Hand-over after the visit to a maker of soft starters, DC drives and oven controllers, all on 400 V, 50 Hz mains.

They need a dual thyristor power module: two thyristors in series with the midpoint brought out, ready to bolt to an earthed heat sink shared with other modules. Volume is 100,000 a year. They will pay about 14 euros, so our factory cost must stay under 9.

**Must fit their cabinet**
- Module 20 outline (TO-240AA): 93 x 20 mm on the sink, terminal faces 30 mm above it.
- Two M5 sink screws at 80 mm centres, in holes of 6.2 to 6.5 mm, tightened to 5 N m.
- Three M5 terminals in line, 15, 35 and 55 mm from the first sink screw: midpoint, plus, minus. Bars or lugs are up to 3 mm thick, tightened to 3 N m from above, with no loose nut to hold.
- Four trigger tabs, 2.8 x 0.8 mm, in a row 70 mm from that screw. Their insulated receptacles measure up to 5 x 3.3 mm in plan and take 50 N to push on or pull off.

**Electrical**
- 1200 V peak blocking; 50 A mean in each thyristor.
- Silicon at 125 °C or less with the case at 85 °C.
- Faults of 1.5 kA for 10 ms, until their fuse clears.
- 3000 V AC for one minute between circuit and sink.
- At least 5.5 mm clearance and 6.3 mm creepage between power terminals, and between the two gate tabs.

**Use**
- Closed cabinet, some damp and dust, several warm-ups a day for ten years.
- Fitters let cables hang: allow 100 N upward on any terminal.
- Plastics to flame class V0.
- 120 g at most, because the sinks hang on a light panel.

Nobody will repair it. A failed module is swapped with hand tools.

## Design

**What the currents and volts ask for**

Each thyristor conducts half waves, so 50 A mean is 50 × π/2 = 79 A rms, and the midpoint terminal carries 79 × √2 = 111 A rms. The fault is worth 1500² / 2 × 0.01 = 11,250 A²s. The bought chip I have in mind, 10.3 mm square and rated 1200 V, loses 67 W at full load. From 85 °C at the case to 125 °C in the silicon leaves 40 / 67 = 0.6 K/W.

The two anodes sit at different potentials, so the chips can't share a bare metal base. I put a ceramic plate between the circuit and an earthed copper base. Aluminium nitride would conduct better, but the cost aim rules it out if alumina is good enough. Straight down a 9 mm square column, 0.63 mm of alumina costs 0.63 / (24 × 0.081) = 0.32 K/W. Silicon, molybdenum, copper foils and a 3 mm base bring that to about 0.51 before solder, with no credit for heat spreading sideways. Alumina it is. At the peak of the 3000 V test it sees 4.24 / 0.63 = 6.7 kV/mm. A 0.38 mm plate would see 11, and I want to stay under 10.

The base is 90.8 x 18 x 3 mm, about 44 g as a blank. A 5 mm base would spread heat better but adds 29 g and takes the module past the 120 g limit.

**The circuit on the ceramic**

The alumina is 52 x 14.4 mm with 0.3 mm copper on both faces. Three tracks on top lie 1 mm apart and 1.2 mm in from the edge, under gel. The midpoint track is L-shaped: terminal 1 and chip 1 stand on its wide part, and a 5 mm leg runs up beside terminal 2 to meet the current from chip 2. That leg is the thinnest section, 1.5 mm², and the fault warms it by about 25 K.

Copper grows about 17 ppm/K and silicon about 3, and this module warms up several times a day. Each chip therefore lies between two 0.4 mm molybdenum plates, at about 5 ppm/K.

For the chip tops I weigh aluminium bond wires against a copper strip. Six 0.38 mm wires total 0.68 mm² and would heat by some 280 K in the fault. A 4 x 1 mm copper bridge heats by under 4 K and solders in the same reflow as the chips. It arches 1.5 mm over the chip's rim, which is at the other potential. Bridge 1 lands directly on the foot of terminal 2, bridge 2 on the midpoint leg.

**Terminals that fitters pull on**

A strip simply soldered to its track fails. The leg stands at the side of the case, 10.1 mm from the middle of the 4.4 x 7.5 mm flat foot. With 100 N, the peel is 1010 N mm / 24.2 mm³ = 42 MPa plus 3 direct, against about 20 that solder bears briefly. So each terminal gets two ears that catch under a slotted block in the housing, bearing on 3.6 mm²: 100 / 3.6 = 28 MPa. Between ears and foot the strip takes a sideways step, which gives with thermal movement.

The step is only 1.6 mm wide, so that it yields before the solder does. It bends at 250 × 1.6 × 1.4² / 4 = 196 N mm, and over its 7.7 mm it then passes 2 × 196 / 7.7 = 51 N. On the solder that makes (51 × 10.1 - 196) / 24.2 + 51 / 33 = 15 MPa at most, whatever the play over the ears; a step as wide as the foot could bring 69. At 111 A the narrow step loses about 1.5 W, and the fault warms it by some 11 K.

The ears are drawn 0.4 mm below the block. Braze and solder should lift them by about 0.35, leaving 0.05 mm.

The folded top sets the strip's thickness. At 1 mm it would start to yield at 250 × 1.67 / 6.5 = 64 N; at 1.4 mm it holds 250 × 3.27 / 6.5 = 126 N.

The top folds over an M5 nut that sits in a hexagon pocket of the lid. Tightening pulls the nut up against the terminal, so only metal is clamped. The M5 x 12 screw fills the nut through a 3 mm bar. With no bar its tip still stops 1 mm short of the bottom of a blind well. The pocket takes the 3 N m, and the lid passes it to corner pegs and a central barrier about 60 mm apart, so roughly 50 N at each end.

One stamping serves all three terminals and another all four tabs, which keeps the tool bill down.

**Holding the case without squeezing it**

Five newton metres on an M5 screw is about 5 kN. Under a 10 mm washer on plastic that is over 100 MPa, and the foot would creep until the screw went slack. A hollow brass rivet in each foot stands on the baseplate instead. Its flange stays 0.1 mm clear of the plastic, and its 6.3 mm bore meets the hole limits.

The housing drops over the plate's edge and stops 0.6 mm above the sink. A 0.5 mm lip stands on the plate, and behind it silicone fills a channel and the gap down the plate's sides. That keeps the gel in while it is liquid. I prefer soft gel to hard epoxy because it doesn't strain leads and joints as the module warms. It rises to 13.2 mm above the sink, with air above it to swell into.

**Four trigger leads, 1200 V between two of them**

The gate tabs are 5.8 mm apart face to face. A barrier in the lid runs down between two ribs of the housing to lengthen the surface path. Each tab stands on a shelf and is held by two prongs spread beneath it; 50 N of pull makes 50 / 1.04 = 48 MPa there on average. The blade stands 1.1 mm off the stem's middle, so the nearer prong bears 38 N, or 74 MPa.

Gate and cathode each have a lead of their own, so no load current flows in the trigger loop. The leads run level in four lanes that never cross, sleeved, above the terminals' steps.

**Making it at 100,000 a year**

Housing and lid are moulded in PBT-GF30 V0. The housing's room opens both ways from the catch line, so its tool needs no slide; the lid needs one on each side to free its snap barbs. Terminals, bridges and tabs come from progressive dies, foils and molybdenum plates from blanking dies. The baseplate is blanked, but its holes leave only 1.65 mm to the ends, so they are drilled. Its sink face is milled 0.3 mm convex, because soldering to ceramic should bow it back by about 0.2. Rivets are cold-headed, leads and posts are formed from wire. Chips, sleeving, nuts, and screws with captive washers are bought.

**Order of assembly**

1. Print and fire metal lands on the alumina, and braze the foils to them.
2. Stack base, substrate, plates, chips, bridge 2, terminals, bridge 1 and posts in a jig, and reflow once. The jig sets the height of the ears.
3. Stake the tabs into the housing, glue it on over the upright terminals, and set the rivets.
4. Lay in the sleeved leads and solder them from above.
5. Pour and cure the gel, then snap the lid on.
6. Drop in the nuts, fold the terminals over them, test, and fit the screws.

**Check against the brief**

- Outline, hole pitch, terminal and tab positions: met, 93 x 20 mm and 30 mm to the terminal faces.
- Bars of 3 mm, no loose nut: met. 3 N m: open until the stress in the nut pocket and in the 1.2 mm ribs beside the barrier is worked out.
- Receptacles: met; the tabs are 3.7 mm apart and the wells about 6 mm long. Pull of 50 N: met, at 74 MPa against some 120 for PBT-GF30. Push: not met; about 41 N lands on 0.35 x 0.8 mm of shelf behind the stem, or 146 MPa, so the tab needs a wider ledge there.
- 1200 V blocking: met by the chip's rating; the assembled module is to be tested.
- 125 °C at 50 A: to be tested. The straight column gives 85 + 67 × 0.51 = 119 °C before solder; with spreading I expect about 114.
- Fault of 1.5 kA: copper met, at about 25 K; the chips are to be tested.
- 3000 V: to be tested, at 6.7 kV/mm.
- Spacing: met between power terminals, with 10 mm of air and over 12 mm along the grooved lid. Gate tabs have 5.8 mm of air, met; their creepage is an estimated 6.5 mm, to be measured.
- Sink screws at 5 N m: met with little in hand. The rivet's seat on the copper carries 5000 / 22.3 = 224 MPa against a yield near 250, so it is bedded with 7 kN when the rivet is set. That covers tightening; how much grip the warm copper loses in ten years must be worked out, and may call for a wider seat.
- 100 N up on a terminal: met by calculation for a brief pull. Ears and housing hold, the folded top bears 126 N, and the solder sees at most 15 MPa against about 20. A hanging cable pulls for years, so creep of the solder and of the plastic over the ears has still to be worked out. Whether the solder also bears the step through ten years of warm-ups is to be tested. Until then, bars and cables need their own supports, and I have to ask the buyer whether he can fit them.
- Ten years of warm-ups, damp and dust: to be tested. Gel protects the circuit, but the case is not hermetic.
- Swap with hand tools: met; four plugs, three terminal screws and two sink screws come off.
- V0 plastics: met if the grade is listed V0 at 0.8 mm, the wall round the baseplate. Mass: to be weighed; 102 to 117 g by estimate.
- Cost: not costed. Alumina, shared stampings and the single reflow serve it.

Two things to measure on the first lot: the play over the ears, where a tolerance of ±0.08 mm can use up the 0.05 and leave load on the solder (the jig must then set the ears lower), and the bow of the base.

design.py (build123d, millimetres) builds the pieces and their assembly, and ends with product, the parts list, where each made piece names the folder of its shop programs. Its other words: bodies: what moves as one, the first standing still; joins: how the copies of a body hold; joints: a tree, each at 0 in the pose drawn; stops: copies that meet at the end of a range; order: each copy with the way it comes from, and how far; show: about six seconds of the product at work; stands: false if it is held, hung or bolted down; mounted: what a wall, door or bench holds; comes_out: pulls right out; part_of: the larger machine; in_place: wound, tied or threaded where it sits; yearly: how many are made in a year; spec: the ratings, loads, sizes and flows of such a product; tools: tool points with their payload.

FILE: design.py
"""Dual thyristor module, 1200 V, 50 A. Terminal 1 is at -y, the control tabs are at +y."""
from math import radians, tan

from build123d import *


# Case: TO-240AA, module 20
LENGTH, WIDTH, HEIGHT = 93, 20, 30
MOUNT_PITCH, MOUNT_D = 80, 6.3
MOUNTS = [(0, -MOUNT_PITCH / 2), (0, MOUNT_PITCH / 2)]
DRAFT, PLAY = 0.5, 0.1
MOULD_GAP, CUT_GAP = 0.2, 0.3  # between two mouldings; between a moulding and a stamping
LEAN = tan(radians(DRAFT))

# Baseplate
BASE_L, BASE_W, BASE_T, BASE_R = 90.8, 18, 3, 1.5
BASE_HOLE = 7.5
BASE_CROWN = 0.3  # convex sink face before soldering, which takes back about 0.2
FLARE_Z, FLARE_ANGLE = 1, 30  # the countersink is steep, so that the sink backs the bushing's seat

# Housing
RIM_Z = 0.6  # the plastic stays clear of the heat sink
CORNER_R, BODY_L = 2, 68
FOOT_Z, FOOT_BORE, BLEND_R = 6, 9.4, 0.6
SPOT_D, SPOT_DEPTH = 10.4, 0.3
GUSSET_T, GUSSET_Z, GUSSET_R = 1.5, 12.5, 0.4
SEAM_Z, LOW_SEAM_Z = 24, 21.5
LEFT_STEP_Y, RIGHT_STEP_Y = -31.7, 25  # where the seam steps down on each side
ROOM_L, ROOM_W = 65.2, 15.2
GLUE_LIP, GLUE_DEPTH, GLUE_GAP = 0.5, 0.5, 0.2  # channel for the silicone bead, and its way down the plate's edge
SEAT_L, SEAT_W = BASE_L + 2 * GLUE_GAP, BASE_W + 2 * GLUE_GAP
CATCH_Z, CATCH_L, CATCH_H, CATCH_OUT = 15, 4.8, 2, 0.6
WAIST_L, WAIST_W = (size - 2 * (CATCH_Z - BASE_T) * LEAN for size in (ROOM_L, ROOM_W))
ANCHOR_X, ANCHOR_Z, ANCHOR_TOP_Z, FUNNEL = 4.8, 13, 18, 0.5  # a slotted block holds each power terminal
SHELF_Y, SHELF_LOW_Z, SHELF_Z = 22.2, 7, 9.3  # carries the tabs
NICHE_W, NICHE_Y = 16.2, 32.7  # the room above the shelf
COMB_T, COMB_Z, NOTCH_W = 1.2, 12, 1  # the notches pinch the soft sleeves
GUIDE_T, GUIDE_Y = 1.2, 27.4

# Bushings, one in each foot
FLANGE_D, FLANGE_T = SPOT_D - 2 * PLAY, 0.7  # thickness
FLANGE_Z = FOOT_Z - SPOT_DEPTH + PLAY  # clear of the plastic, which takes none of the screw's load
BARREL_D, TAIL_D, TAIL_Z = FOOT_BORE - 2 * PLAY, BASE_HOLE - PLAY, 0.45

# Power terminals, M5
TERMINAL_PITCH, FIRST_TERMINAL_Y = 20, -25
TERMINAL_YS = [FIRST_TERMINAL_Y + i * TERMINAL_PITCH for i in range(3)]
TERMINAL_W, TERMINAL_T, BEND_R = 10, 1.4, 0.8
LEG_X, PAD_TIP_X, PAD_CHAMFER = 6.5, -6, 1.5
PAD_HOLE_L, PAD_HOLE_W = 6.1, 5.6
PAD_Z = HEIGHT - TERMINAL_T
NECK_W, TOE_X, RISER_X, STEP_Z = 7.5, -5.8, 0.1, 9  # foot and expansion step
STEP_X, STEP_W, STEP_TOP_Z = -1.2, 1.6, 10.8  # the step is narrow, so that it yields before the solder
NECK_Z, EAR_Z, EAR_SPAN = 10.7, 11.1, 13  # the ears bear under the anchor
JOINT_ROOM = 0.4  # over the ears; the undrawn braze and solder under the foot take up all but 0.05
EAR_TOP_Z = ANCHOR_Z - JOINT_ROOM

# Control tabs: flat quick-connect 2.8 x 0.8, DIN 46244
TAB_W, TAB_T, TAB_TOP_Z, TAB_CHAMFER, TAB_R = 2.8, 0.8, 30, 0.5, 0.4
TAB_HOLE, TAB_HOLE_DOWN = 1.2, 1.8
INNER_TAB_X, OUTER_TAB_X, TAB_Y = 3.3, 7, 30
TAB_XS = [OUTER_TAB_X, INNER_TAB_X, -INNER_TAB_X, -OUTER_TAB_X]  # cathode 1, gate 1, gate 2, cathode 2
LUG_Y, LUG_Z, FORK_Y, FORK_W, FORK_R = 25, 12.2, 26.6, 0.8, 0.3  # the lead drops into a fork in the lug
STEM_W, STEM_OFF = 3.2, -1.1
STAKE_W, STAKE_H = 4.8, 0.9  # the two prongs of the stem, spread under the shelf

# Lid
LID_Z = PAD_Z - PLAY  # the warm case grows without lifting the terminals
LID_W = WIDTH - 2 * (LOW_SEAM_Z - RIM_Z) * LEAN
LID_CHAMFER = 1
LID_WALL = 1.5
GROOVE_YS = [y + TERMINAL_PITCH / 2 for y in TERMINAL_YS[:2]]
GROOVE_W, GROOVE_DEPTH, GROOVE_ANGLE = 4, 1.8, 10
DECK_Y, DECK_Z, BARRIER_T, WELL_WALL = 27, 26, 1.4, 0.9
WELL_FLOOR, FUNNEL_ANGLE, BARRIER_Y, BARRIER_Z = 1.1, 25, 26, 16
BOSS_AF, BOSS_R, POCKET_R, TIP_WELL_D, TIP_WELL_Z, BOSS_WALL = 11.6, 3, 0.5, 5.8, 19.6, 1.2
HOOK_YS, HOOK_W, HOOK_T, BARB_H = GROOVE_YS, 4, 0.85, 1.4
BARB_Z = CATCH_Z - MOULD_GAP
PEG_W, PEG_T, PEG_H, PEG_ROOT = 3, 1.4, 2, 1.2
RIM_X, RIM_Y = WAIST_W / 2 - PLAY, WAIST_L / 2 - PLAY
HIGH_RIM = [(-WIDTH, -LENGTH / 2), (WIDTH, -LENGTH / 2), (WIDTH, RIGHT_STEP_Y + MOULD_GAP),
            (RIM_X, RIGHT_STEP_Y + MOULD_GAP), (RIM_X, LEFT_STEP_Y + MOULD_GAP), (-WIDTH, LEFT_STEP_Y + MOULD_GAP)]
ARM_X = RIM_X - CATCH_OUT

# Substrate: copper on both faces of an alumina plate
CERAMIC_L, CERAMIC_W, CERAMIC_T, FOIL_T = 52, 14.4, 0.63, 0.3
MARGIN, TRACK_GAP, TRACK_R = 1.2, 1, 0.5  # all under gel
SUBSTRATE_Y = TERMINAL_YS[1]
FOIL_X, FOIL_Y = CERAMIC_W / 2 - MARGIN, CERAMIC_L / 2 - MARGIN
ISLAND_X, ISLAND_Y = 0, 4  # inner edge and half length of the cathode track
TRACK_Z = BASE_T + FOIL_T + CERAMIC_T
CIRCUIT_Z = TRACK_Z + FOIL_T

# Chips, each between two molybdenum plates, and bridges
CHIP, CHIP_T, CATHODE, MOAT_W, MOAT_DEPTH = 10.3, 0.4, 8.6, 0.5, 0.09
GATE_PAD, GATE_OFF = 1.6, 3.5
PEDESTAL, CAP, CAP_NOTCH, MOLY_T = 9, 8, 2, 0.4  # the cap is the cathode plate
CHIP_X, CHIP_PITCH = 1.4, 21
SIDES = (1, -1)  # the side, in x, of each thyristor's gate and tabs
CHIPS = [(-side * CHIP_X, SUBSTRATE_Y - side * CHIP_PITCH / 2) for side in SIDES]
CHIP_Z = CIRCUIT_Z + MOLY_T
CATHODE_Z = CHIP_Z + CHIP_T
BRIDGE_Z = CATHODE_Z + MOLY_T
BRIDGE_T, BRIDGE_W, BRIDGE_END = 1, 4, 14
ARCH_Y, ARCH_H, CREST_L = 2.3, 1.5, 2.1  # ramps of 45 degrees
# The first bridge lands on the foot of terminal 2, the second on the midpoint track
BRIDGE_DROPS = [BRIDGE_Z - CIRCUIT_Z - TERMINAL_T, BRIDGE_Z - CIRCUIT_Z]

# Trigger wiring: a post on each gate and cathode, and from it a sleeved lead in a lane of its own
POST_D, POST_L, POST_HEAD_D, POST_HEAD_T, RETURN_OFF = 0.5, 6.6, 1.2, 0.3, 2.8
LEAD_D, LEAD_R, LEAD_TAIL, RUN_Z = 0.5, 0.55, 0.8, 10.8
GATE_LANE, RETURN_LANE = GATE_OFF - CHIP_X - LEAD_R, 4
JOG_X, JOG_Y = 6, 23.7  # the cathode leads swing out round the gate tabs
SLEEVE_D, SHORT_SLEEVE = 1.1, 16
LONG_SLEEVE = SHORT_SLEEVE + CHIP_PITCH
GEL_Z = 13.2

# Fasteners: M5 x 12 with a JIS B 1111 head and captive washers (SEMS), ISO 4032
SCREW_D, SCREW_L, SCREW_PITCH, HEAD_D, HEAD_H = 5, 12, 0.8, 9, 3.3  # fills the nut through a 3 mm bar
SHANK_D, SHANK_L = 4.4, 3.4  # the thread is rolled after the washers are on, and keeps them
HEAD_SIDE, CROWN_R, SKIRT_R, POINT = 2.5, 1.3, 0.5, 0.6
RECESS_D, RECESS_W, RECESS_DEPTH = 4.9, 1, 2.6
SPLIT_D, SPLIT_BORE, SPLIT_T, SPLIT_GAP = 8.8, 4.75, 1.6, 0.4  # pressed flat
WASHER_D, WASHER_BORE, WASHER_T = 10, 4.55, 1
NUT_AF, NUT_H, NUT_CHAMFER = 8, 4.7, 0.8
SCREW_TURN, SPLIT_TURN = -25, -75

ON_FLOOR, FROM_EDGE = (Align.CENTER, Align.CENTER, Align.MIN), (Align.CENTER, Align.MIN)


def corners(x0, y0, x1, y1, r):
    return [(x0, y0, r), (x1, y0, r), (x1, y1, r), (x0, y1, r)]


# Outlines of the flat stampings: x, y, corner radius
BASEPLATE = corners(-BASE_W / 2, -BASE_L / 2, BASE_W / 2, BASE_L / 2, BASE_R)
BACKING_FOIL = corners(-FOIL_X, -FOIL_Y, FOIL_X, FOIL_Y, TRACK_R)
ANODE_TRACK = corners(-FOIL_X, ISLAND_Y + TRACK_GAP, FOIL_X, FOIL_Y, TRACK_R)
CATHODE_TRACK = corners(-FOIL_X, -ISLAND_Y, ISLAND_X, ISLAND_Y, TRACK_R)
MIDPOINT_TRACK = [(x, y, TRACK_R) for x, y in [
    (-FOIL_X, -FOIL_Y), (FOIL_X, -FOIL_Y), (FOIL_X, ISLAND_Y), (ISLAND_X + TRACK_GAP, ISLAND_Y),
    (ISLAND_X + TRACK_GAP, -ISLAND_Y - TRACK_GAP), (-FOIL_X, -ISLAND_Y - TRACK_GAP)]]
PEDESTAL_SQUARE = corners(-PEDESTAL / 2, -PEDESTAL / 2, PEDESTAL / 2, PEDESTAL / 2, TRACK_R)
CATHODE_PLATE = [(x - CAP / 2, y - CAP / 2, TRACK_R) for x, y in [
    (0, 0), (CAP, 0), (CAP, CAP - CAP_NOTCH), (CAP - CAP_NOTCH, CAP - CAP_NOTCH), (CAP - CAP_NOTCH, CAP), (0, CAP)]]
TERMINAL_EAR = [(NECK_W / 2, NECK_Z), (EAR_SPAN / 2, EAR_Z), (EAR_SPAN / 2, EAR_TOP_Z), (TERMINAL_W / 2, EAR_TOP_Z)]
SPREAD_PRONG = [(FORK_W / 2, 0, 0), (FORK_W / 2 + STAKE_H, -STAKE_H, FORK_R), (STAKE_W / 2, -STAKE_H, FORK_R),
                (STAKE_W / 2, 0, 0), (STEM_W / 2, 0, 0)]


def tab_outline(prong):
    """Stem, blade and forked lug. The prong is given from the middle of the stem, at the underside of the shelf."""
    half = [(FORK_W / 2, STAKE_H, FORK_R), *prong, (STEM_W / 2, SHELF_Z - SHELF_LOW_Z, 0)]
    stem = [*[(-y, z, r) for y, z, r in reversed(half)], *half]
    near, far, floor_z = FORK_Y + FORK_W / 2 - TAB_Y, FORK_Y - FORK_W / 2 - TAB_Y, RUN_Z - (LEAD_D + PLAY) / 2
    return [*[(STEM_OFF + y, SHELF_LOW_Z + z, r) for y, z, r in stem], (TAB_W / 2, SHELF_Z, TAB_R),
            (TAB_W / 2, TAB_TOP_Z - TAB_CHAMFER, TAB_R), (TAB_W / 2 - TAB_CHAMFER, TAB_TOP_Z, TAB_R),
            (TAB_CHAMFER - TAB_W / 2, TAB_TOP_Z, TAB_R), (-TAB_W / 2, TAB_TOP_Z - TAB_CHAMFER, TAB_R),
            (-TAB_W / 2, LUG_Z, TAB_R), (near, LUG_Z, 2 * FORK_R), (near, floor_z, FORK_R), (far, floor_z, FORK_R),
            (far, LUG_Z, 2 * FORK_R), (LUG_Y - TAB_Y, LUG_Z, TAB_R), (LUG_Y - TAB_Y, SHELF_Z, TAB_R)]


def flat(outline, thickness):
    """A flat stamping with rounded corners, lying on z = 0."""
    with BuildPart() as piece:
        with BuildSketch() as shape:
            Polygon(*[(x, y) for x, y, _ in outline], align=None)
            for x, y, r in outline:
                if r:
                    fillet(shape.vertices().sort_by_distance((x, y, 0))[0], r)
        extrude(amount=thickness)
    return piece.part


def bent_strip(plane, middle_line, thickness, width):
    """A strip bent along a line, as wide on one side of the plane as on the other."""
    with BuildPart() as strip:
        with BuildSketch(plane):
            with BuildLine():
                FilletPolyline(*middle_line, radius=BEND_R + thickness / 2)
            trace(line_width=thickness)
        extrude(amount=width / 2, both=True)
    return strip.part


def make_baseplate():
    rise = BASE_CROWN * (LENGTH / BASE_L) ** 2
    with BuildPart() as plate:
        add(flat(BASEPLATE, BASE_T))
        with BuildSketch(Plane.YZ):  # the crown
            with BuildLine():
                crown = ThreePointArc((-LENGTH / 2, rise), (0, 0), (LENGTH / 2, rise))
                Polyline(crown @ 1, (LENGTH / 2, FOOT_Z), (-LENGTH / 2, FOOT_Z), crown @ 0)
            make_face()
        extrude(amount=WIDTH, both=True, mode=Mode.INTERSECT)
        with Locations(Plane.XY.reverse()), Locations(*MOUNTS):
            CounterSinkHole(BASE_HOLE / 2, BASE_HOLE / 2 + FLARE_Z * tan(radians(FLARE_ANGLE)),
                            counter_sink_angle=2 * FLARE_ANGLE)
    return plate.part


def anchor():
    """Bears on a terminal's ears against a pull, and holds its leg while the top is folded"""
    slot_t, slot_w = TERMINAL_T + 2 * MOULD_GAP, TERMINAL_W + 2 * MOULD_GAP
    with BuildPart() as block:
        for z in ANCHOR_Z, ANCHOR_TOP_Z:
            with BuildSketch(Plane.XY.offset(CATCH_Z)), Locations((ANCHOR_X, 0)):
                Rectangle(NICHE_W / 2 - ANCHOR_X, EAR_SPAN, align=(Align.MIN, Align.CENTER))
            extrude(amount=z - CATCH_Z, taper=DRAFT)
        with BuildSketch(Plane.XY.offset(CATCH_Z)), Locations((LEG_X, 0)):
            Rectangle(slot_t, slot_w)
        extrude(amount=ANCHOR_TOP_Z - CATCH_Z, taper=-DRAFT, mode=Mode.SUBTRACT)
        with BuildSketch(Plane.XZ):  # funnel
            Polygon((LEG_X - slot_t / 2 - FUNNEL, ANCHOR_Z), (LEG_X + slot_t / 2 + FUNNEL, ANCHOR_Z),
                    (LEG_X + slot_t / 2, CATCH_Z), (LEG_X - slot_t / 2, CATCH_Z), align=None)
        extrude(amount=slot_w / 2, both=True, mode=Mode.SUBTRACT)
    return block.part


def make_housing():
    with BuildPart() as bay:  # the room for a mounting screw, between two gussets
        with BuildSketch(Plane.XY.offset(FOOT_Z)):
            with Locations((0, BODY_L / 2 + (LOW_SEAM_Z - FOOT_Z) * LEAN)):
                Rectangle(WIDTH - 2 * GUSSET_T, WIDTH, align=FROM_EDGE)
        extrude(amount=SEAM_Z, taper=-DRAFT)
        fillet(bay.edges(), BLEND_R)
    with BuildPart() as housing:
        with BuildSketch(Plane.XY.offset(RIM_Z)):
            RectangleRounded(WIDTH, LENGTH, CORNER_R)
        extrude(amount=SEAM_Z - RIM_Z, taper=DRAFT)
        with BuildSketch(Plane.YZ):  # gusset slopes and the stepped seam
            Polygon((-LENGTH / 2, 0), (LENGTH / 2, 0), (LENGTH / 2, GUSSET_Z), (BODY_L / 2, LOW_SEAM_Z),
                    (RIGHT_STEP_Y, LOW_SEAM_Z), (RIGHT_STEP_Y, SEAM_Z), (-BODY_L / 2, SEAM_Z),
                    (-LENGTH / 2, GUSSET_Z), align=None)
        extrude(amount=WIDTH, both=True, mode=Mode.INTERSECT)
        slopes = housing.edges().filter_by_position(Axis.Z, GUSSET_Z, SEAM_Z)
        fillet([edge for edge in slopes if abs(edge.center().Y) > BODY_L / 2 + CORNER_R], GUSSET_R)
        with Locations((0, LEFT_STEP_Y, LOW_SEAM_Z)):
            Box(WIDTH, LENGTH, HEIGHT, align=(Align.MAX, Align.MIN, Align.MIN), mode=Mode.SUBTRACT)
        with PolarLocations(0, 2):
            add(bay.part, mode=Mode.SUBTRACT)
        with BuildSketch():  # seat of the baseplate
            RectangleRounded(SEAT_W, SEAT_L, BASE_R)
        extrude(amount=BASE_T, mode=Mode.SUBTRACT)
        with BuildSketch(Plane.XY.offset(BASE_T)):  # glue channel; its lip stands on the plate and sets the bond line
            RectangleRounded(SEAT_W, ROOM_L + SEAT_W - ROOM_W, BASE_R)
            RectangleRounded(ROOM_W + 2 * GLUE_LIP, ROOM_L + 2 * GLUE_LIP, BLEND_R + GLUE_LIP, mode=Mode.SUBTRACT)
        extrude(amount=GLUE_DEPTH, mode=Mode.SUBTRACT)
        with BuildSketch(Plane.XY.offset(CATCH_Z)):  # the room opens both ways from here
            RectangleRounded(WAIST_W, WAIST_L, BLEND_R)
        extrude(amount=CATCH_Z, both=True, taper=-DRAFT, mode=Mode.SUBTRACT)
        with Locations(*[(0, y) for y in TERMINAL_YS]):
            add(anchor())
        with BuildSketch(Plane.XY.offset(SHELF_Z)), Locations((0, SHELF_Y + CUT_GAP)):  # niche for the tabs
            Rectangle(NICHE_W, NICHE_Y - SHELF_Y - CUT_GAP, align=FROM_EDGE)
        extrude(amount=SEAM_Z, taper=-DRAFT, mode=Mode.SUBTRACT)
        with BuildSketch(Plane.XY.offset(SHELF_LOW_Z)):  # shelf with a slot for each tab
            with Locations((0, SHELF_Y)):
                Rectangle(NICHE_W, NICHE_Y - SHELF_Y, align=FROM_EDGE)
            with Locations(*[(x, TAB_Y + STEM_OFF) for x in TAB_XS]):
                Rectangle(TAB_T + 2 * PLAY, STEM_W + CUT_GAP, mode=Mode.SUBTRACT)
        extrude(amount=SHELF_Z - SHELF_LOW_Z)
        with BuildSketch(Plane.XZ.offset(-SHELF_Y)):  # comb with a notch for each lead
            with Locations((0, SHELF_Z)):
                Rectangle(NICHE_W + 2 * PLAY, COMB_Z - SHELF_Z, align=FROM_EDGE)
            with Locations(*[(side * x, RUN_Z - NOTCH_W / 2) for side in SIDES for x in (GATE_LANE, RETURN_LANE)]):
                Rectangle(NOTCH_W, COMB_Z, align=FROM_EDGE, mode=Mode.SUBTRACT)
        extrude(amount=-COMB_T)
        with BuildSketch(Plane.XY.offset(SHELF_Z)):  # ribs part the two gate tabs and guide the lid's barrier
            with Locations((BARRIER_T / 2 + PLAY, GUIDE_Y)):
                Rectangle(GUIDE_T, NICHE_Y + CUT_GAP - GUIDE_Y, align=Align.MIN)
            mirror(about=Plane.YZ)
        extrude(amount=LOW_SEAM_Z - CUT_GAP - SHELF_Z, taper=DRAFT)
        with BuildSketch(*[Plane.XZ.offset(-y) for y in HOOK_YS]):  # ramped catches for the lid
            Polygon((WAIST_W / 2 - CATCH_OUT, CATCH_Z), (ROOM_W / 2, CATCH_Z), (ROOM_W / 2, CATCH_Z + CATCH_H),
                    (WAIST_W / 2 - CATCH_OUT, CATCH_Z + CATCH_H / 3), align=None)
            mirror(about=Plane.YZ)
        extrude(amount=CATCH_L / 2, both=True)
        with Locations(Plane.XY.offset(FOOT_Z)), Locations(*MOUNTS):
            CounterBoreHole(FOOT_BORE / 2, SPOT_D / 2, SPOT_DEPTH)
    return housing.part


def hook_pair():
    """Two snap arms of the lid with their barbs"""
    tip_z, ceiling_z = BARB_Z - BARB_H, LID_Z - LID_WALL
    root_x = RIM_X + (ceiling_z - tip_z) * LEAN
    with BuildPart() as hooks:
        with BuildSketch(Plane.XY.offset(ceiling_z)):
            with Locations((root_x, 0)):
                Rectangle(root_x - ARM_X + HOOK_T + PLAY, HOOK_W, align=(Align.MAX, Align.CENTER))
        extrude(amount=tip_z - ceiling_z, taper=DRAFT)
        with BuildSketch(Plane.XZ):
            Polygon((ARM_X - PLAY, tip_z), (WIDTH, tip_z), (WIDTH, LOW_SEAM_Z), (ARM_X, LOW_SEAM_Z),
                    (ARM_X, BARB_Z), (root_x, BARB_Z), (root_x, BARB_Z - BARB_H / 4), align=None)
        extrude(amount=HOOK_W, both=True, mode=Mode.SUBTRACT)
        mirror(about=Plane.YZ)
    return hooks.part


def make_lid():
    ceiling_z, pocket_z, floor_z = LID_Z - LID_WALL, LID_Z - NUT_H - CUT_GAP, LOW_SEAM_Z + WELL_FLOOR
    ceiling, boss_z = Plane.XY.offset(ceiling_z), pocket_z - BOSS_WALL
    nuts = [(0, y) for y in TERMINAL_YS]
    with BuildPart() as lid:
        with BuildSketch(Plane.XY.offset(LOW_SEAM_Z)):
            Rectangle(LID_W, BODY_L)
        extrude(amount=LID_Z - LOW_SEAM_Z, taper=DRAFT)
        chamfer(lid.edges().group_by(Axis.Z)[-1].sort_by(Axis.Y)[:3], LID_CHAMFER)
        with BuildSketch(Plane.XY.offset(DECK_Z)):  # low deck on both sides of the barrier
            with Locations((BARRIER_T / 2, DECK_Y)):
                Rectangle(WIDTH, WIDTH, align=Align.MIN)
            mirror(about=Plane.YZ)
        extrude(amount=LID_Z - DECK_Z, taper=-DRAFT, mode=Mode.SUBTRACT)
        with BuildSketch(Plane.XY.offset(DECK_Z)):  # a well for each pair of tabs
            with Locations((BARRIER_T / 2, DECK_Y)):
                Rectangle((LID_W - BARRIER_T) / 2 - WELL_WALL, BODY_L / 2 - DECK_Y - WELL_WALL, align=Align.MIN)
            mirror(about=Plane.YZ)
        extrude(amount=floor_z - DECK_Z, taper=DRAFT, mode=Mode.SUBTRACT)
        with BuildSketch(Plane.XY.offset(LOW_SEAM_Z)):  # cored from below
            with Locations((0, LID_WALL - BODY_L / 2)):
                RectangleRounded(LID_W - 2 * LID_WALL, BODY_L / 2 + DECK_Y - 2 * LID_WALL, BLEND_R, align=FROM_EDGE)
        extrude(amount=LID_Z - LID_WALL - LOW_SEAM_Z, taper=DRAFT, mode=Mode.SUBTRACT)
        with BuildSketch(ceiling), Locations(*[(0, y) for y in GROOVE_YS]):  # wall under the grooves
            Rectangle(LID_W - LID_WALL, GROOVE_W + 2 * BOSS_WALL)
        extrude(amount=-GROOVE_DEPTH, taper=GROOVE_ANGLE)
        with Locations(*[(0, y) for y in HOOK_YS]):
            add(hook_pair())
        with BuildSketch(Plane.YZ) as grooves:  # they lengthen the creepage path
            with Locations(*[(y, LID_Z - GROOVE_DEPTH / 2) for y in GROOVE_YS]):
                Trapezoid(GROOVE_W, GROOVE_DEPTH, 90 - GROOVE_ANGLE, rotation=180)
            fillet(grooves.vertices().group_by(Axis.Y)[0], BLEND_R)
        extrude(amount=WIDTH, both=True, mode=Mode.SUBTRACT)
        with BuildSketch(ceiling) as bosses:  # stepped bosses
            with Locations(*nuts):
                RegularPolygon(BOSS_AF / 2, 6, major_radius=False, rotation=30)
            fillet(bosses.vertices(), BOSS_R)
        extrude(amount=boss_z - ceiling_z, taper=DRAFT)
        with BuildSketch(ceiling), Locations(*nuts):
            Circle(TIP_WELL_D / 2 + BOSS_WALL)
        extrude(amount=TIP_WELL_Z - BOSS_WALL - ceiling_z, taper=DRAFT)
        with BuildSketch(Plane.XY.offset(pocket_z)) as pockets:  # nut pockets, a flat toward the terminal's slot
            with Locations(*nuts):
                RegularPolygon(NUT_AF / 2 + PLAY, 6, major_radius=False, rotation=30)
            fillet(pockets.vertices(), POCKET_R)
        extrude(amount=LID_Z - pocket_z, taper=-DRAFT, mode=Mode.SUBTRACT)
        with BuildSketch(Plane.XY.offset(pocket_z)), Locations(*nuts):  # blind wells for the screw tips
            Circle(TIP_WELL_D / 2)
        extrude(amount=TIP_WELL_Z - pocket_z, taper=DRAFT, mode=Mode.SUBTRACT)
        inner, outer = LEG_X - TERMINAL_T / 2 - CUT_GAP, LEG_X + TERMINAL_T / 2 + CUT_GAP
        with BuildSketch(*[Plane.XZ.offset(-y) for y in TERMINAL_YS]):  # terminal slots, led in from below and eased under the fold
            Polygon((inner - CUT_GAP - FUNNEL, boss_z), (outer + FUNNEL, boss_z), (outer + FUNNEL, ceiling_z),
                    (outer, ceiling_z + FUNNEL), (outer, LID_Z), (inner - CUT_GAP, LID_Z), (inner, LID_Z - CUT_GAP),
                    (inner, ceiling_z + FUNNEL), (inner - PLAY, pocket_z), align=None)
        extrude(amount=TERMINAL_W / 2 + CUT_GAP, both=True, mode=Mode.SUBTRACT)
        with BuildSketch(Plane.XY.offset(floor_z)), Locations(*[(x, TAB_Y) for x in TAB_XS]):  # funnels for the tabs
            Rectangle(TAB_T + 2 * PLAY, TAB_W + 2 * MOULD_GAP)
        extrude(amount=-WELL_FLOOR, taper=-FUNNEL_ANGLE, mode=Mode.SUBTRACT)
        with BuildSketch(Plane.XY.offset(LOW_SEAM_Z)):  # the skirt gives way to the housing's high rim
            Polygon(*HIGH_RIM, align=None)
        extrude(amount=SEAM_Z - LOW_SEAM_Z, mode=Mode.SUBTRACT)
        with BuildSketch(Plane.XY.offset(LOW_SEAM_Z)):  # the barrier runs down between the housing's ribs and locates the lid
            with Locations((0, BARRIER_Y)):
                Rectangle(BARRIER_T, NICHE_Y - BARRIER_Y, align=FROM_EDGE)
        extrude(amount=BARRIER_Z - LOW_SEAM_Z, taper=DRAFT)
        for root, z in (PEG_ROOT, SEAM_Z), (0, LOW_SEAM_Z - PEG_H):  # corner pegs; with the barrier they take the screws' torque
            with BuildSketch(ceiling):
                with Locations((RIM_X - PEG_W, PEG_T - RIM_Y)):
                    Rectangle(PEG_W + root, PEG_T + root, align=(Align.MIN, Align.MAX))
                mirror(about=Plane.YZ)
            extrude(amount=z - ceiling_z, taper=DRAFT)
    return lid.part


def make_bushing():
    """Hollow rivet: its shoulder stands on the baseplate and takes the mounting screw's load."""
    slope, top_z = tan(radians(FLARE_ANGLE)), FLANGE_Z + FLANGE_T
    knee_z = FLARE_Z + (BASE_HOLE - TAIL_D) / 2 / slope
    flare = (knee_z - TAIL_Z) * slope
    with BuildPart() as bushing:
        with BuildSketch(Plane.XZ) as section:
            Polygon((MOUNT_D / 2 + flare, TAIL_Z), (TAIL_D / 2 + flare, TAIL_Z), (TAIL_D / 2, knee_z),
                    (TAIL_D / 2, BASE_T), (BARREL_D / 2, BASE_T), (BARREL_D / 2, FLANGE_Z), (FLANGE_D / 2, FLANGE_Z),
                    (FLANGE_D / 2, top_z), (MOUNT_D / 2, top_z), (MOUNT_D / 2, knee_z), align=None)
            fillet(section.vertices().group_by(Axis.Y)[-1], FLANGE_T / 2)
        revolve(axis=Axis.Z)
    return bushing.part


def make_ceramic_plate():
    with BuildPart() as plate:
        Box(CERAMIC_W, CERAMIC_L, CERAMIC_T, align=ON_FLOOR)
    return plate.part


def make_backing_foil():
    return flat(BACKING_FOIL, FOIL_T)


def make_midpoint_track():
    return flat(MIDPOINT_TRACK, FOIL_T)


def make_cathode_track():
    return flat(CATHODE_TRACK, FOIL_T)


def make_anode_track():
    return flat(ANODE_TRACK, FOIL_T)


def make_pedestal():
    return flat(PEDESTAL_SQUARE, MOLY_T)


def make_cathode_plate():
    """Keeps the copper's expansion off the silicon; its notch leaves the gate free."""
    return flat(CATHODE_PLATE, MOLY_T)


def make_thyristor_chip():
    """Anode below; cathode and corner gate above, inside the passivated moat."""
    with BuildPart() as chip:
        Box(CHIP, CHIP, CHIP_T, align=ON_FLOOR)
        with BuildSketch(Plane.XY.offset(CHIP_T)):
            for place, side in ((0, 0), CATHODE), ((GATE_OFF, GATE_OFF), GATE_PAD):
                with Locations(place):
                    Rectangle(side + 2 * MOAT_W, side + 2 * MOAT_W)
                    Rectangle(side, side, mode=Mode.SUBTRACT)
        extrude(amount=-MOAT_DEPTH, mode=Mode.SUBTRACT)
    return chip.part


def arch(drop):
    """Middle line of a bridge, from the chip over its rim to a foot that lies lower by drop."""
    z, crest_end = BRIDGE_T / 2, ARCH_Y + ARCH_H + CREST_L
    return [(-CAP / 2, z), (ARCH_Y, z), (ARCH_Y + ARCH_H, z + ARCH_H), (crest_end, z + ARCH_H),
            (crest_end + ARCH_H + drop, z - drop), (BRIDGE_END, z - drop)]


def make_cathode_bridge_1():
    return bent_strip(Plane.YZ, arch(BRIDGE_DROPS[0]), BRIDGE_T, BRIDGE_W)


def make_cathode_bridge_2():
    return bent_strip(Plane.YZ, arch(BRIDGE_DROPS[1]), BRIDGE_T, BRIDGE_W)


def make_power_terminal():
    """The ears pass a pull to the housing; the step below them gives, and spares the soldered foot."""
    foot_z, pad_z = CIRCUIT_Z + TERMINAL_T / 2, HEIGHT - TERMINAL_T / 2
    line = [(TOE_X, foot_z), (RISER_X, foot_z), (RISER_X, STEP_Z), (LEG_X, STEP_Z), (LEG_X, pad_z), (PAD_TIP_X, pad_z)]
    with BuildPart() as terminal:
        add(bent_strip(Plane.XZ, line, TERMINAL_T, WIDTH))
        with BuildSketch(Plane.YZ):
            Polygon((0, 0), (NECK_W / 2, 0), *TERMINAL_EAR, (TERMINAL_W / 2, HEIGHT), (0, HEIGHT), align=None)
            mirror(about=Plane.YZ)
        extrude(amount=WIDTH, both=True, mode=Mode.INTERSECT)
        chamfer(terminal.edges().filter_by(Axis.Z).group_by(Axis.X)[0], PAD_CHAMFER)
        with BuildSketch():  # narrows the strip from the end of the foot to the ears
            with Locations((STEP_X, STEP_W / 2)):
                Rectangle(WIDTH, WIDTH, align=Align.MIN)
            mirror(about=Plane.XZ)
        extrude(amount=STEP_TOP_Z, mode=Mode.SUBTRACT)
        with BuildSketch(Plane.XY.offset(PAD_Z)):
            SlotOverall(PAD_HOLE_L, PAD_HOLE_W)
        extrude(amount=TERMINAL_T, mode=Mode.SUBTRACT)
    return terminal.part


def make_control_tab():
    """The lug stands on the shelf against a push; the spread prongs hold it against a pull."""
    with BuildPart() as tab:
        add(flat(tab_outline(SPREAD_PRONG), TAB_T))
        with Locations((0, TAB_TOP_Z - TAB_HOLE_DOWN)):
            Hole(TAB_HOLE / 2)
    return tab.part


def make_trigger_post():
    """Soldered on its head with the chip; slender, so that the lead can't lever on the gate."""
    with BuildPart() as post:
        Cylinder(POST_HEAD_D / 2, POST_HEAD_T, align=ON_FLOOR)
        Cylinder(POST_D / 2, POST_L, align=ON_FLOOR)
    return post.part


def gate_route(n):
    """A lead's post, and the corners of its way from there to the fork of its tab."""
    side, (x, y) = SIDES[n - 1], CHIPS[n - 1]
    way = [(GATE_LANE, y + GATE_OFF), (GATE_LANE, FORK_Y), (INNER_TAB_X + LEAD_TAIL, FORK_Y)]
    return Vector(x + side * GATE_OFF, y + GATE_OFF), [Vector(side * u, v) for u, v in way]


def cathode_route(n):
    side, (x, y) = SIDES[n - 1], CHIPS[n - 1]
    way = [(RETURN_OFF - CHIP_X, y + LEAD_R), (RETURN_LANE, y + LEAD_R), (RETURN_LANE, JOG_Y), (JOG_X, FORK_Y),
           (OUTER_TAB_X + LEAD_TAIL, FORK_Y)]
    return Vector(x + side * RETURN_OFF, y), [Vector(side * u, v) for u, v in way]


def lead(post, way):
    """A flat wire form that hooks half round its post, which stands at the origin."""
    line, out = [corner - post for corner in way], (way[1] - way[0]).normalized()
    with BuildPart() as wire:
        with BuildLine():
            tail = Line(out * LEAD_TAIL - line[0], -line[0])
            ThreePointArc(-line[0], out * -LEAD_R, line[0])
            FilletPolyline(*line, radius=LEAD_R)
        with BuildSketch(Plane(tail @ 0, z_dir=out)):
            Circle(LEAD_D / 2)
        sweep()
    return wire.part


def make_gate_lead_1():
    return lead(*gate_route(1))


def make_gate_lead_2():
    return lead(*gate_route(2))


def make_cathode_lead_1():
    return lead(*cathode_route(1))


def make_cathode_lead_2():
    return lead(*cathode_route(2))


def sleeve(length):
    with BuildPart() as tube:
        with BuildSketch(Plane.XZ):
            Circle(SLEEVE_D / 2)
            Circle(LEAD_D / 2, mode=Mode.SUBTRACT)
        extrude(amount=length)
    return tube.part


def make_long_sleeve():
    return sleeve(LONG_SLEEVE)


def make_short_sleeve():
    return sleeve(SHORT_SLEEVE)


# Places of the circuit's pieces; posts, leads and sleeves are in the order of the tabs
AT_FOIL, AT_CERAMIC, AT_TRACKS = (Location((0, SUBSTRATE_Y, z)) for z in (BASE_T, BASE_T + FOIL_T, TRACK_Z))
AT_PEDESTALS, AT_CHIPS, AT_CAPS = ([Location((*CHIPS[i], z), 90 * i) for i in range(2)]
                                   for z in (CIRCUIT_Z, CHIP_Z, CATHODE_Z))
AT_BRIDGES = [Location((*CHIPS[i], BRIDGE_Z), 180 * i) * Location(((BRIDGE_W - CAP) / 2, 0)) for i in range(2)]
AT_TERMINALS = [Location((0, y, 0)) for y in TERMINAL_YS]
AT_TABS = [Location(Plane.YZ) * Location((TAB_Y, 0, x - TAB_T / 2)) for x in TAB_XS]
POSTS = [post for post, _ in (cathode_route(1), gate_route(1), gate_route(2), cathode_route(2))]
AT_POSTS = [Location(post + (0, 0, z)) for post, z in zip(POSTS, (BRIDGE_Z, CATHODE_Z, CATHODE_Z, BRIDGE_Z))]
AT_LEADS = [Location(post + (0, 0, RUN_Z)) for post in POSTS]
AT_LONG_SLEEVES, AT_SHORT_SLEEVES = ([Location((side * RETURN_LANE, SHELF_Y + COMB_T, RUN_Z)),
                                      Location((side * GATE_LANE, FORK_Y - LEAD_R - PLAY, RUN_Z))][::side] for side in SIDES)


def make_gel_fill():
    """Covers the circuit, the leads and the tabs' lugs, and leaves air above to swell into"""
    leads = make_cathode_lead_1(), make_gate_lead_1(), make_gate_lead_2(), make_cathode_lead_2()
    wetted = [(make_housing(), [Location()]), (make_backing_foil(), [AT_FOIL]), (make_ceramic_plate(), [AT_CERAMIC]),
              *[(track, [AT_TRACKS]) for track in (make_midpoint_track(), make_cathode_track(), make_anode_track())],
              (make_pedestal(), AT_PEDESTALS), (make_thyristor_chip(), AT_CHIPS), (make_cathode_plate(), AT_CAPS),
              (make_cathode_bridge_1(), AT_BRIDGES[:1]), (make_cathode_bridge_2(), AT_BRIDGES[1:]),
              (make_power_terminal(), AT_TERMINALS), (make_control_tab(), AT_TABS), (make_trigger_post(), AT_POSTS),
              (make_long_sleeve(), AT_LONG_SLEEVES), (make_short_sleeve(), AT_SHORT_SLEEVES),
              *[(wire, [at]) for wire, at in zip(leads, AT_LEADS)]]
    with BuildPart() as gel:
        for width, z in (ROOM_W + GLUE_LIP, BASE_T), (NICHE_W + 2 * PLAY, SHELF_Z):
            with BuildSketch(Plane.XY.offset(z)):
                RectangleRounded(width, ROOM_L + GLUE_LIP, BLEND_R)
            extrude(amount=GEL_Z - z)
        for piece, places in wetted:
            with Locations(*places):
                add(piece, mode=Mode.SUBTRACT)
    return gel.part


def make_terminal_screw():
    with BuildPart() as screw:
        with BuildSketch(Plane.XZ) as section:
            with BuildLine():
                side = Polyline((0, HEAD_H), (0, -SCREW_L), (SCREW_D / 2 - POINT, -SCREW_L), (SCREW_D / 2, POINT - SCREW_L),
                                (SCREW_D / 2, -SHANK_L), (SHANK_D / 2, -SHANK_L), (SHANK_D / 2, 0), (HEAD_D / 2, 0),
                                (HEAD_D / 2, HEAD_SIDE))
                TangentArc(side @ 0, side @ 1, tangent=(1, 0))
            make_face()
            fillet(section.vertices().group_by(Axis.X)[-1].sort_by(Axis.Y)[-1], CROWN_R)
            fillet(section.vertices().group_by(Axis.X)[-1].sort_by(Axis.Y)[0], SKIRT_R)
        revolve(axis=Axis.Z)
        for plane in Plane.XZ, Plane.YZ:  # cross recess
            with BuildSketch(plane), Locations((0, HEAD_H)):
                Polygon((-RECESS_W, -RECESS_DEPTH), (RECESS_W, -RECESS_DEPTH), (RECESS_D / 2, 0), (-RECESS_D / 2, 0), align=None)
            extrude(amount=RECESS_W / 2, both=True, mode=Mode.SUBTRACT)
        with BuildSketch(Plane.XY.offset(HEAD_H)):
            RegularPolygon(RECESS_D / 3, 4)
        extrude(amount=-RECESS_DEPTH, taper=15, mode=Mode.SUBTRACT)
    return screw.part


def make_spring_washer():
    with BuildPart() as washer:
        Cylinder(SPLIT_D / 2, SPLIT_T, align=ON_FLOOR)
        fillet(washer.edges().filter_by(GeomType.CIRCLE), SPLIT_T / 4)
        Hole(SPLIT_BORE / 2)
        with Locations(Location((SPLIT_D / 2, 0, SPLIT_T / 2), (30, 0, 0))):
            Box(SPLIT_D / 2, SPLIT_GAP, 4 * SPLIT_T, mode=Mode.SUBTRACT)
    return washer.part


def make_flat_washer():
    with BuildPart() as washer:
        Cylinder(WASHER_D / 2, WASHER_T, align=ON_FLOOR)
        Hole(WASHER_BORE / 2)
    return washer.part


def make_terminal_nut():
    with BuildPart() as nut:
        Cylinder(NUT_AF / 2 + NUT_CHAMFER - PLAY, NUT_H, align=ON_FLOOR)
        chamfer(nut.edges().filter_by(GeomType.CIRCLE), NUT_CHAMFER)
        with BuildSketch():
            RegularPolygon(NUT_AF / 2, 6, major_radius=False)
        extrude(amount=NUT_H, mode=Mode.INTERSECT)
        Hole(SCREW_D / 2)
    return nut.part


if __name__ == "__main__":
    terminal, tab, bushing = make_power_terminal(), make_control_tab(), make_bushing()
    assembly = Compound(children=[
        Location() * make_baseplate(),  # Baseplate-1
        AT_FOIL * make_backing_foil(),  # Backing foil-1
        AT_CERAMIC * make_ceramic_plate(),  # Ceramic plate-1
        AT_TRACKS * make_midpoint_track(),  # Midpoint track-1
        AT_TRACKS * make_cathode_track(),  # Cathode track-1
        AT_TRACKS * make_anode_track(),  # Anode track-1
        *[at * make_pedestal() for at in AT_PEDESTALS],  # Pedestal
        *[at * make_thyristor_chip() for at in AT_CHIPS],  # Thyristor chip
        *[at * make_cathode_plate() for at in AT_CAPS],  # Cathode plate
        *[at * terminal for at in AT_TERMINALS],  # Power terminal
        AT_BRIDGES[0] * make_cathode_bridge_1(),  # Cathode bridge 1-1
        AT_BRIDGES[1] * make_cathode_bridge_2(),  # Cathode bridge 2-1
        *[at * make_trigger_post() for at in AT_POSTS],  # Trigger post
        AT_LEADS[0] * make_cathode_lead_1(),  # Cathode lead 1-1
        AT_LEADS[1] * make_gate_lead_1(),  # Gate lead 1-1
        AT_LEADS[2] * make_gate_lead_2(),  # Gate lead 2-1
        AT_LEADS[3] * make_cathode_lead_2(),  # Cathode lead 2-1
        *[at * make_long_sleeve() for at in AT_LONG_SLEEVES],  # Long sleeve
        *[at * make_short_sleeve() for at in AT_SHORT_SLEEVES],  # Short sleeve
        Location() * make_housing(),  # Housing-1
        *[Location(at) * bushing for at in MOUNTS],  # Bushing
        *[at * tab for at in AT_TABS],  # Control tab
        Location() * make_gel_fill(),  # Gel fill-1
        Location() * make_lid(),  # Lid-1
        *[Location((0, y, PAD_Z - NUT_H), 30) * make_terminal_nut() for y in TERMINAL_YS],  # Terminal nut
        *[Location((0, y, HEIGHT)) * make_flat_washer() for y in TERMINAL_YS],  # Flat washer
        *[Location((0, y, HEIGHT + WASHER_T), SPLIT_TURN) * make_spring_washer() for y in TERMINAL_YS],  # Spring washer
        *[Location((0, y, HEIGHT + WASHER_T + SPLIT_T), SCREW_TURN) * make_terminal_screw() for y in TERMINAL_YS],  # Terminal screw
    ])


def made(name, material, finish, **more):
    return {name: {"folder": name.lower().replace(" ", "_"), "material": material, "finish": finish, **more}}


def copies(name, count):
    return [f"{name}-{n + 1}" for n in range(count)]


def lower(*names):
    return {"put": list(names), "from": [0, 0, 1], "travel": 45}


CREAM, YELLOW_ZINC = "#dcdbc2 plastic", "#b3a66e zinc steel"
POLES = (1, 2, 3)
TRACKS = ["Midpoint track-1", "Cathode track-1", "Anode track-1"]  # under terminals 1, 2 and 3
LEADS = ["Cathode lead 1-1", "Gate lead 1-1", "Gate lead 2-1", "Cathode lead 2-1"]
SLEEVES = [*copies("Long sleeve", 2), *copies("Short sleeve", 2)]
POST_SEATS = ["Cathode plate-1", "Thyristor chip-1", "Thyristor chip-2", "Cathode plate-2"]
SEMS = {"bought": "cross-recess pan head screw M5 x 12 with captive spring and flat washers (SEMS)",
        "material": "zinc steel", "finish": YELLOW_ZINC}
SCREWS = {f"screw {n}": [f"Terminal screw-{n}", f"Spring washer-{n}", f"Flat washer-{n}"] for n in POLES}
UNSCREWED = 360 * (SCREW_L - SPLIT_T - WASHER_T - TERMINAL_T) / SCREW_PITCH

product = {
    "name": "Dual thyristor power module",
    "yearly": 100000,
    "part_of": "thyristor converter in a closed cabinet, on its heat sink",  # which has the fuse and snubber, and earths the base
    "stands": False, "mounted": ["Baseplate-1"],
    "pieces": {
        **made("Housing", "PBT-GF30 V0", CREAM),
        **made("Lid", "PBT-GF30 V0", CREAM),
        **made("Baseplate", "copper OFHC", "nickel"),  # half hard, like the terminals
        **made("Bushing", "brass C260", "nickel", set=True),
        **made("Power terminal", "copper ETP", "nickel", set=True),
        **made("Control tab", "brass C260", "tin", set=True),
        **made("Ceramic plate", "ceramic Al2O3", "white ceramic"),
        **made("Backing foil", "copper OFHC", "copper"),
        **made("Midpoint track", "copper OFHC", "copper"),
        **made("Cathode track", "copper OFHC", "copper"),
        **made("Anode track", "copper OFHC", "copper"),
        **made("Pedestal", "molybdenum", "nickel"),
        **made("Cathode plate", "molybdenum", "nickel"),
        **made("Trigger post", "copper ETP", "tin"),
        **made("Cathode bridge 1", "copper ETP", "copper"),
        **made("Cathode bridge 2", "copper ETP", "copper"),
        **made("Gate lead 1", "copper ETP", "tin"),
        **made("Gate lead 2", "copper ETP", "tin"),
        **made("Cathode lead 1", "copper ETP", "tin"),
        **made("Cathode lead 2", "copper ETP", "tin"),
        **made("Gel fill", "silicone gel", "clear"),
        "Thyristor chip": {"bought": "thyristor chip 1200 V 50 A, loss 67 W, corner gate, 10.3 x 10.3 x 0.4",
                           "material": "crystal silicon", "finish": "silver", "grams": 0.1},
        **{name: {"bought": f"silicone insulating sleeving {LEAD_D} x {SLEEVE_D}, 4 kV, {length} long",
                  "material": "silicone", "finish": "yellow rubber", "grams": length / 1000}
           for name, length in (("Long sleeve", LONG_SLEEVE), ("Short sleeve", SHORT_SLEEVE))},
        "Terminal screw": {**SEMS, "grams": 3, "threads": [
            {"male": True, "d": SCREW_D, "pitch": SCREW_PITCH, "from": [0, 0, -SHANK_L], "to": [0, 0, -SCREW_L]}]},
        "Spring washer": {**SEMS, "grams": 0.4},
        "Flat washer": {**SEMS, "grams": 0.5},
        "Terminal nut": {"bought": "ISO4032 M5"},
    },
    "bodies": {"module": ["Baseplate-1"], **SCREWS},
    "joins": [
        *[[foil, "Ceramic plate-1", "braze"] for foil in ["Backing foil-1", *TRACKS]],  # silver-copper filler, which wets only the lands
        # One reflow in a jig; nickel beads in the preforms set the solder's thickness, which is not drawn
        ["Backing foil-1", "Baseplate-1", "solder"],
        ["Pedestal-1", "Midpoint track-1", "solder"],
        ["Pedestal-2", "Anode track-1", "solder"],
        *[[f"Power terminal-{n}", track, "solder"] for n, track in zip(POLES, TRACKS)],  # the jig sets the ears' height from the plate
        *[[f"Thyristor chip-{n}", other, "solder"] for n in (1, 2) for other in (f"Pedestal-{n}", f"Cathode plate-{n}")],
        *[[f"Cathode bridge {n}-1", f"Cathode plate-{n}", "solder"] for n in (1, 2)],
        ["Cathode bridge 1-1", "Power terminal-2", "solder"],
        ["Cathode bridge 2-1", "Midpoint track-1", "solder"],
        *[[post, seat, "solder"] for post, seat in zip(copies("Trigger post", 4), POST_SEATS)],
        # With an iron from above, once the case is on
        *[[wire, end, "solder"] for name in ("Trigger post", "Control tab") for wire, end in zip(LEADS, copies(name, 4))],
        *[[tab, "Housing-1", "stake"] for tab in copies("Control tab", 4)],
        ["Housing-1", "Baseplate-1", "glue"],  # silicone fills the channel and the gap down the plate's sides; not drawn
        *[[bushing, "Baseplate-1", "stake"] for bushing in copies("Bushing", 2)],
        ["Gel fill-1", "Housing-1", "glue"],  # the gel clings by itself to all that it wets
        ["Lid-1", "Housing-1", "snap"],
    ],
    "joints": [{"name": f"terminal {n}", "type": "screw", "on": "module", "moves": f"screw {n}", "at": [0, y, HEIGHT],
                "axis": [0, 0, 1], "pitch": SCREW_PITCH, "range": [0, UNSCREWED], "comes_out": True}
               for n, y in zip(POLES, TERMINAL_YS)],
    # In use a bar or lug of up to 3 mm lies between washer and terminal
    "stops": [{"joint": f"terminal {n}", "at": 0, "between": [f"Flat washer-{n}", f"Power terminal-{n}"]} for n in POLES],
    "order": [
        {"group": "substrate", "steps": [{"put": ["Backing foil-1"]}, lower("Ceramic plate-1"), lower(*TRACKS)]},
        {"put": ["Baseplate-1"]},
        lower("@substrate"),
        lower(*copies("Pedestal", 2)),
        lower(*copies("Thyristor chip", 2)),
        lower(*copies("Cathode plate", 2)),
        lower("Cathode bridge 2-1"),
        lower(*copies("Power terminal", 3)),  # drawn folded; their tops stand upright until lid and nuts are in
        lower("Cathode bridge 1-1"),
        lower(*copies("Trigger post", 4)),
        {"group": "case", "steps": [{"put": ["Housing-1"]}, lower(*copies("Control tab", 4))]},
        lower("@case"),  # the lip seats on the plate, with the anchors just clear of the terminals' ears
        lower(*copies("Bushing", 2)),  # pressed home with 7 kN, which beds the seat beyond the screw's load, then flared
        *[{"group": f"lead {n}", "steps": [{"put": [wire]}, {"put": [tube], "in_place": "threaded"}]}
          for n, (wire, tube) in enumerate(zip(LEADS, SLEEVES), 1)],
        *[lower(f"@lead {n + 1}") for n in range(4)],  # over the post, into comb and fork; the hook is pinched shut
        {"put": ["Gel fill-1"], "in_place": "poured"},
        lower("Lid-1"),
        lower(*copies("Terminal nut", 3)),
        *[lower(*screw) for screw in SCREWS.values()],
    ],
    "show": [{"move": {f"terminal {n}": 2160 for n in POLES}, "seconds": 2.4},
             *[{"move": {f"terminal {n}": 0}, "seconds": 1.2} for n in POLES]],
    "spec": {
        "size": [LENGTH, WIDTH, HEIGHT + WASHER_T + SPLIT_T + HEAD_H], "grams": 109,
        "mates": [["Baseplate-1", "module 20"], *[[nut, "M5"] for nut in copies("Terminal nut", 3)],
                  *[[tab, "quick-connect tab 2.8 x 0.8"] for tab in copies("Control tab", 4)]],
        "swap": {"pull": [0, 0, 1], "grip": "Housing-1", "release": "four trigger plugs, three terminal screws, two mounting screws",
                 "live": False, "tools": True},
        # Peak blocking volts, for 400 V mains; mean amps of each thyristor (111 A rms in terminal 1); surge for 10 ms
        "volts": 1200, "amps": 50, "hz": 50, "ka": 1.5, "watts_lost": 139, "cooling": "heat sink", "ip": 0,
        "loads": [*[{"joint": f"terminal {n}", "newton_metres": 3} for n in POLES],
                  {"on": "Bushing-1", "newtons": 5000, "way": [0, 0, -1]},  # an M5 mounting screw at 5 N m
                  {"on": "Power terminal-2", "newtons": 100, "way": [0, 0, 1], "at": [LEG_X, SUBSTRATE_Y, LID_Z]},  # a cable's pull
                  {"on": "Control tab-1", "newtons": 50, "way": [0, 0, -1]},  # pushing a receptacle on
                  {"on": "Control tab-2", "newtons": 50, "way": [0, 0, 1]}],  # pulling it off
    },
}
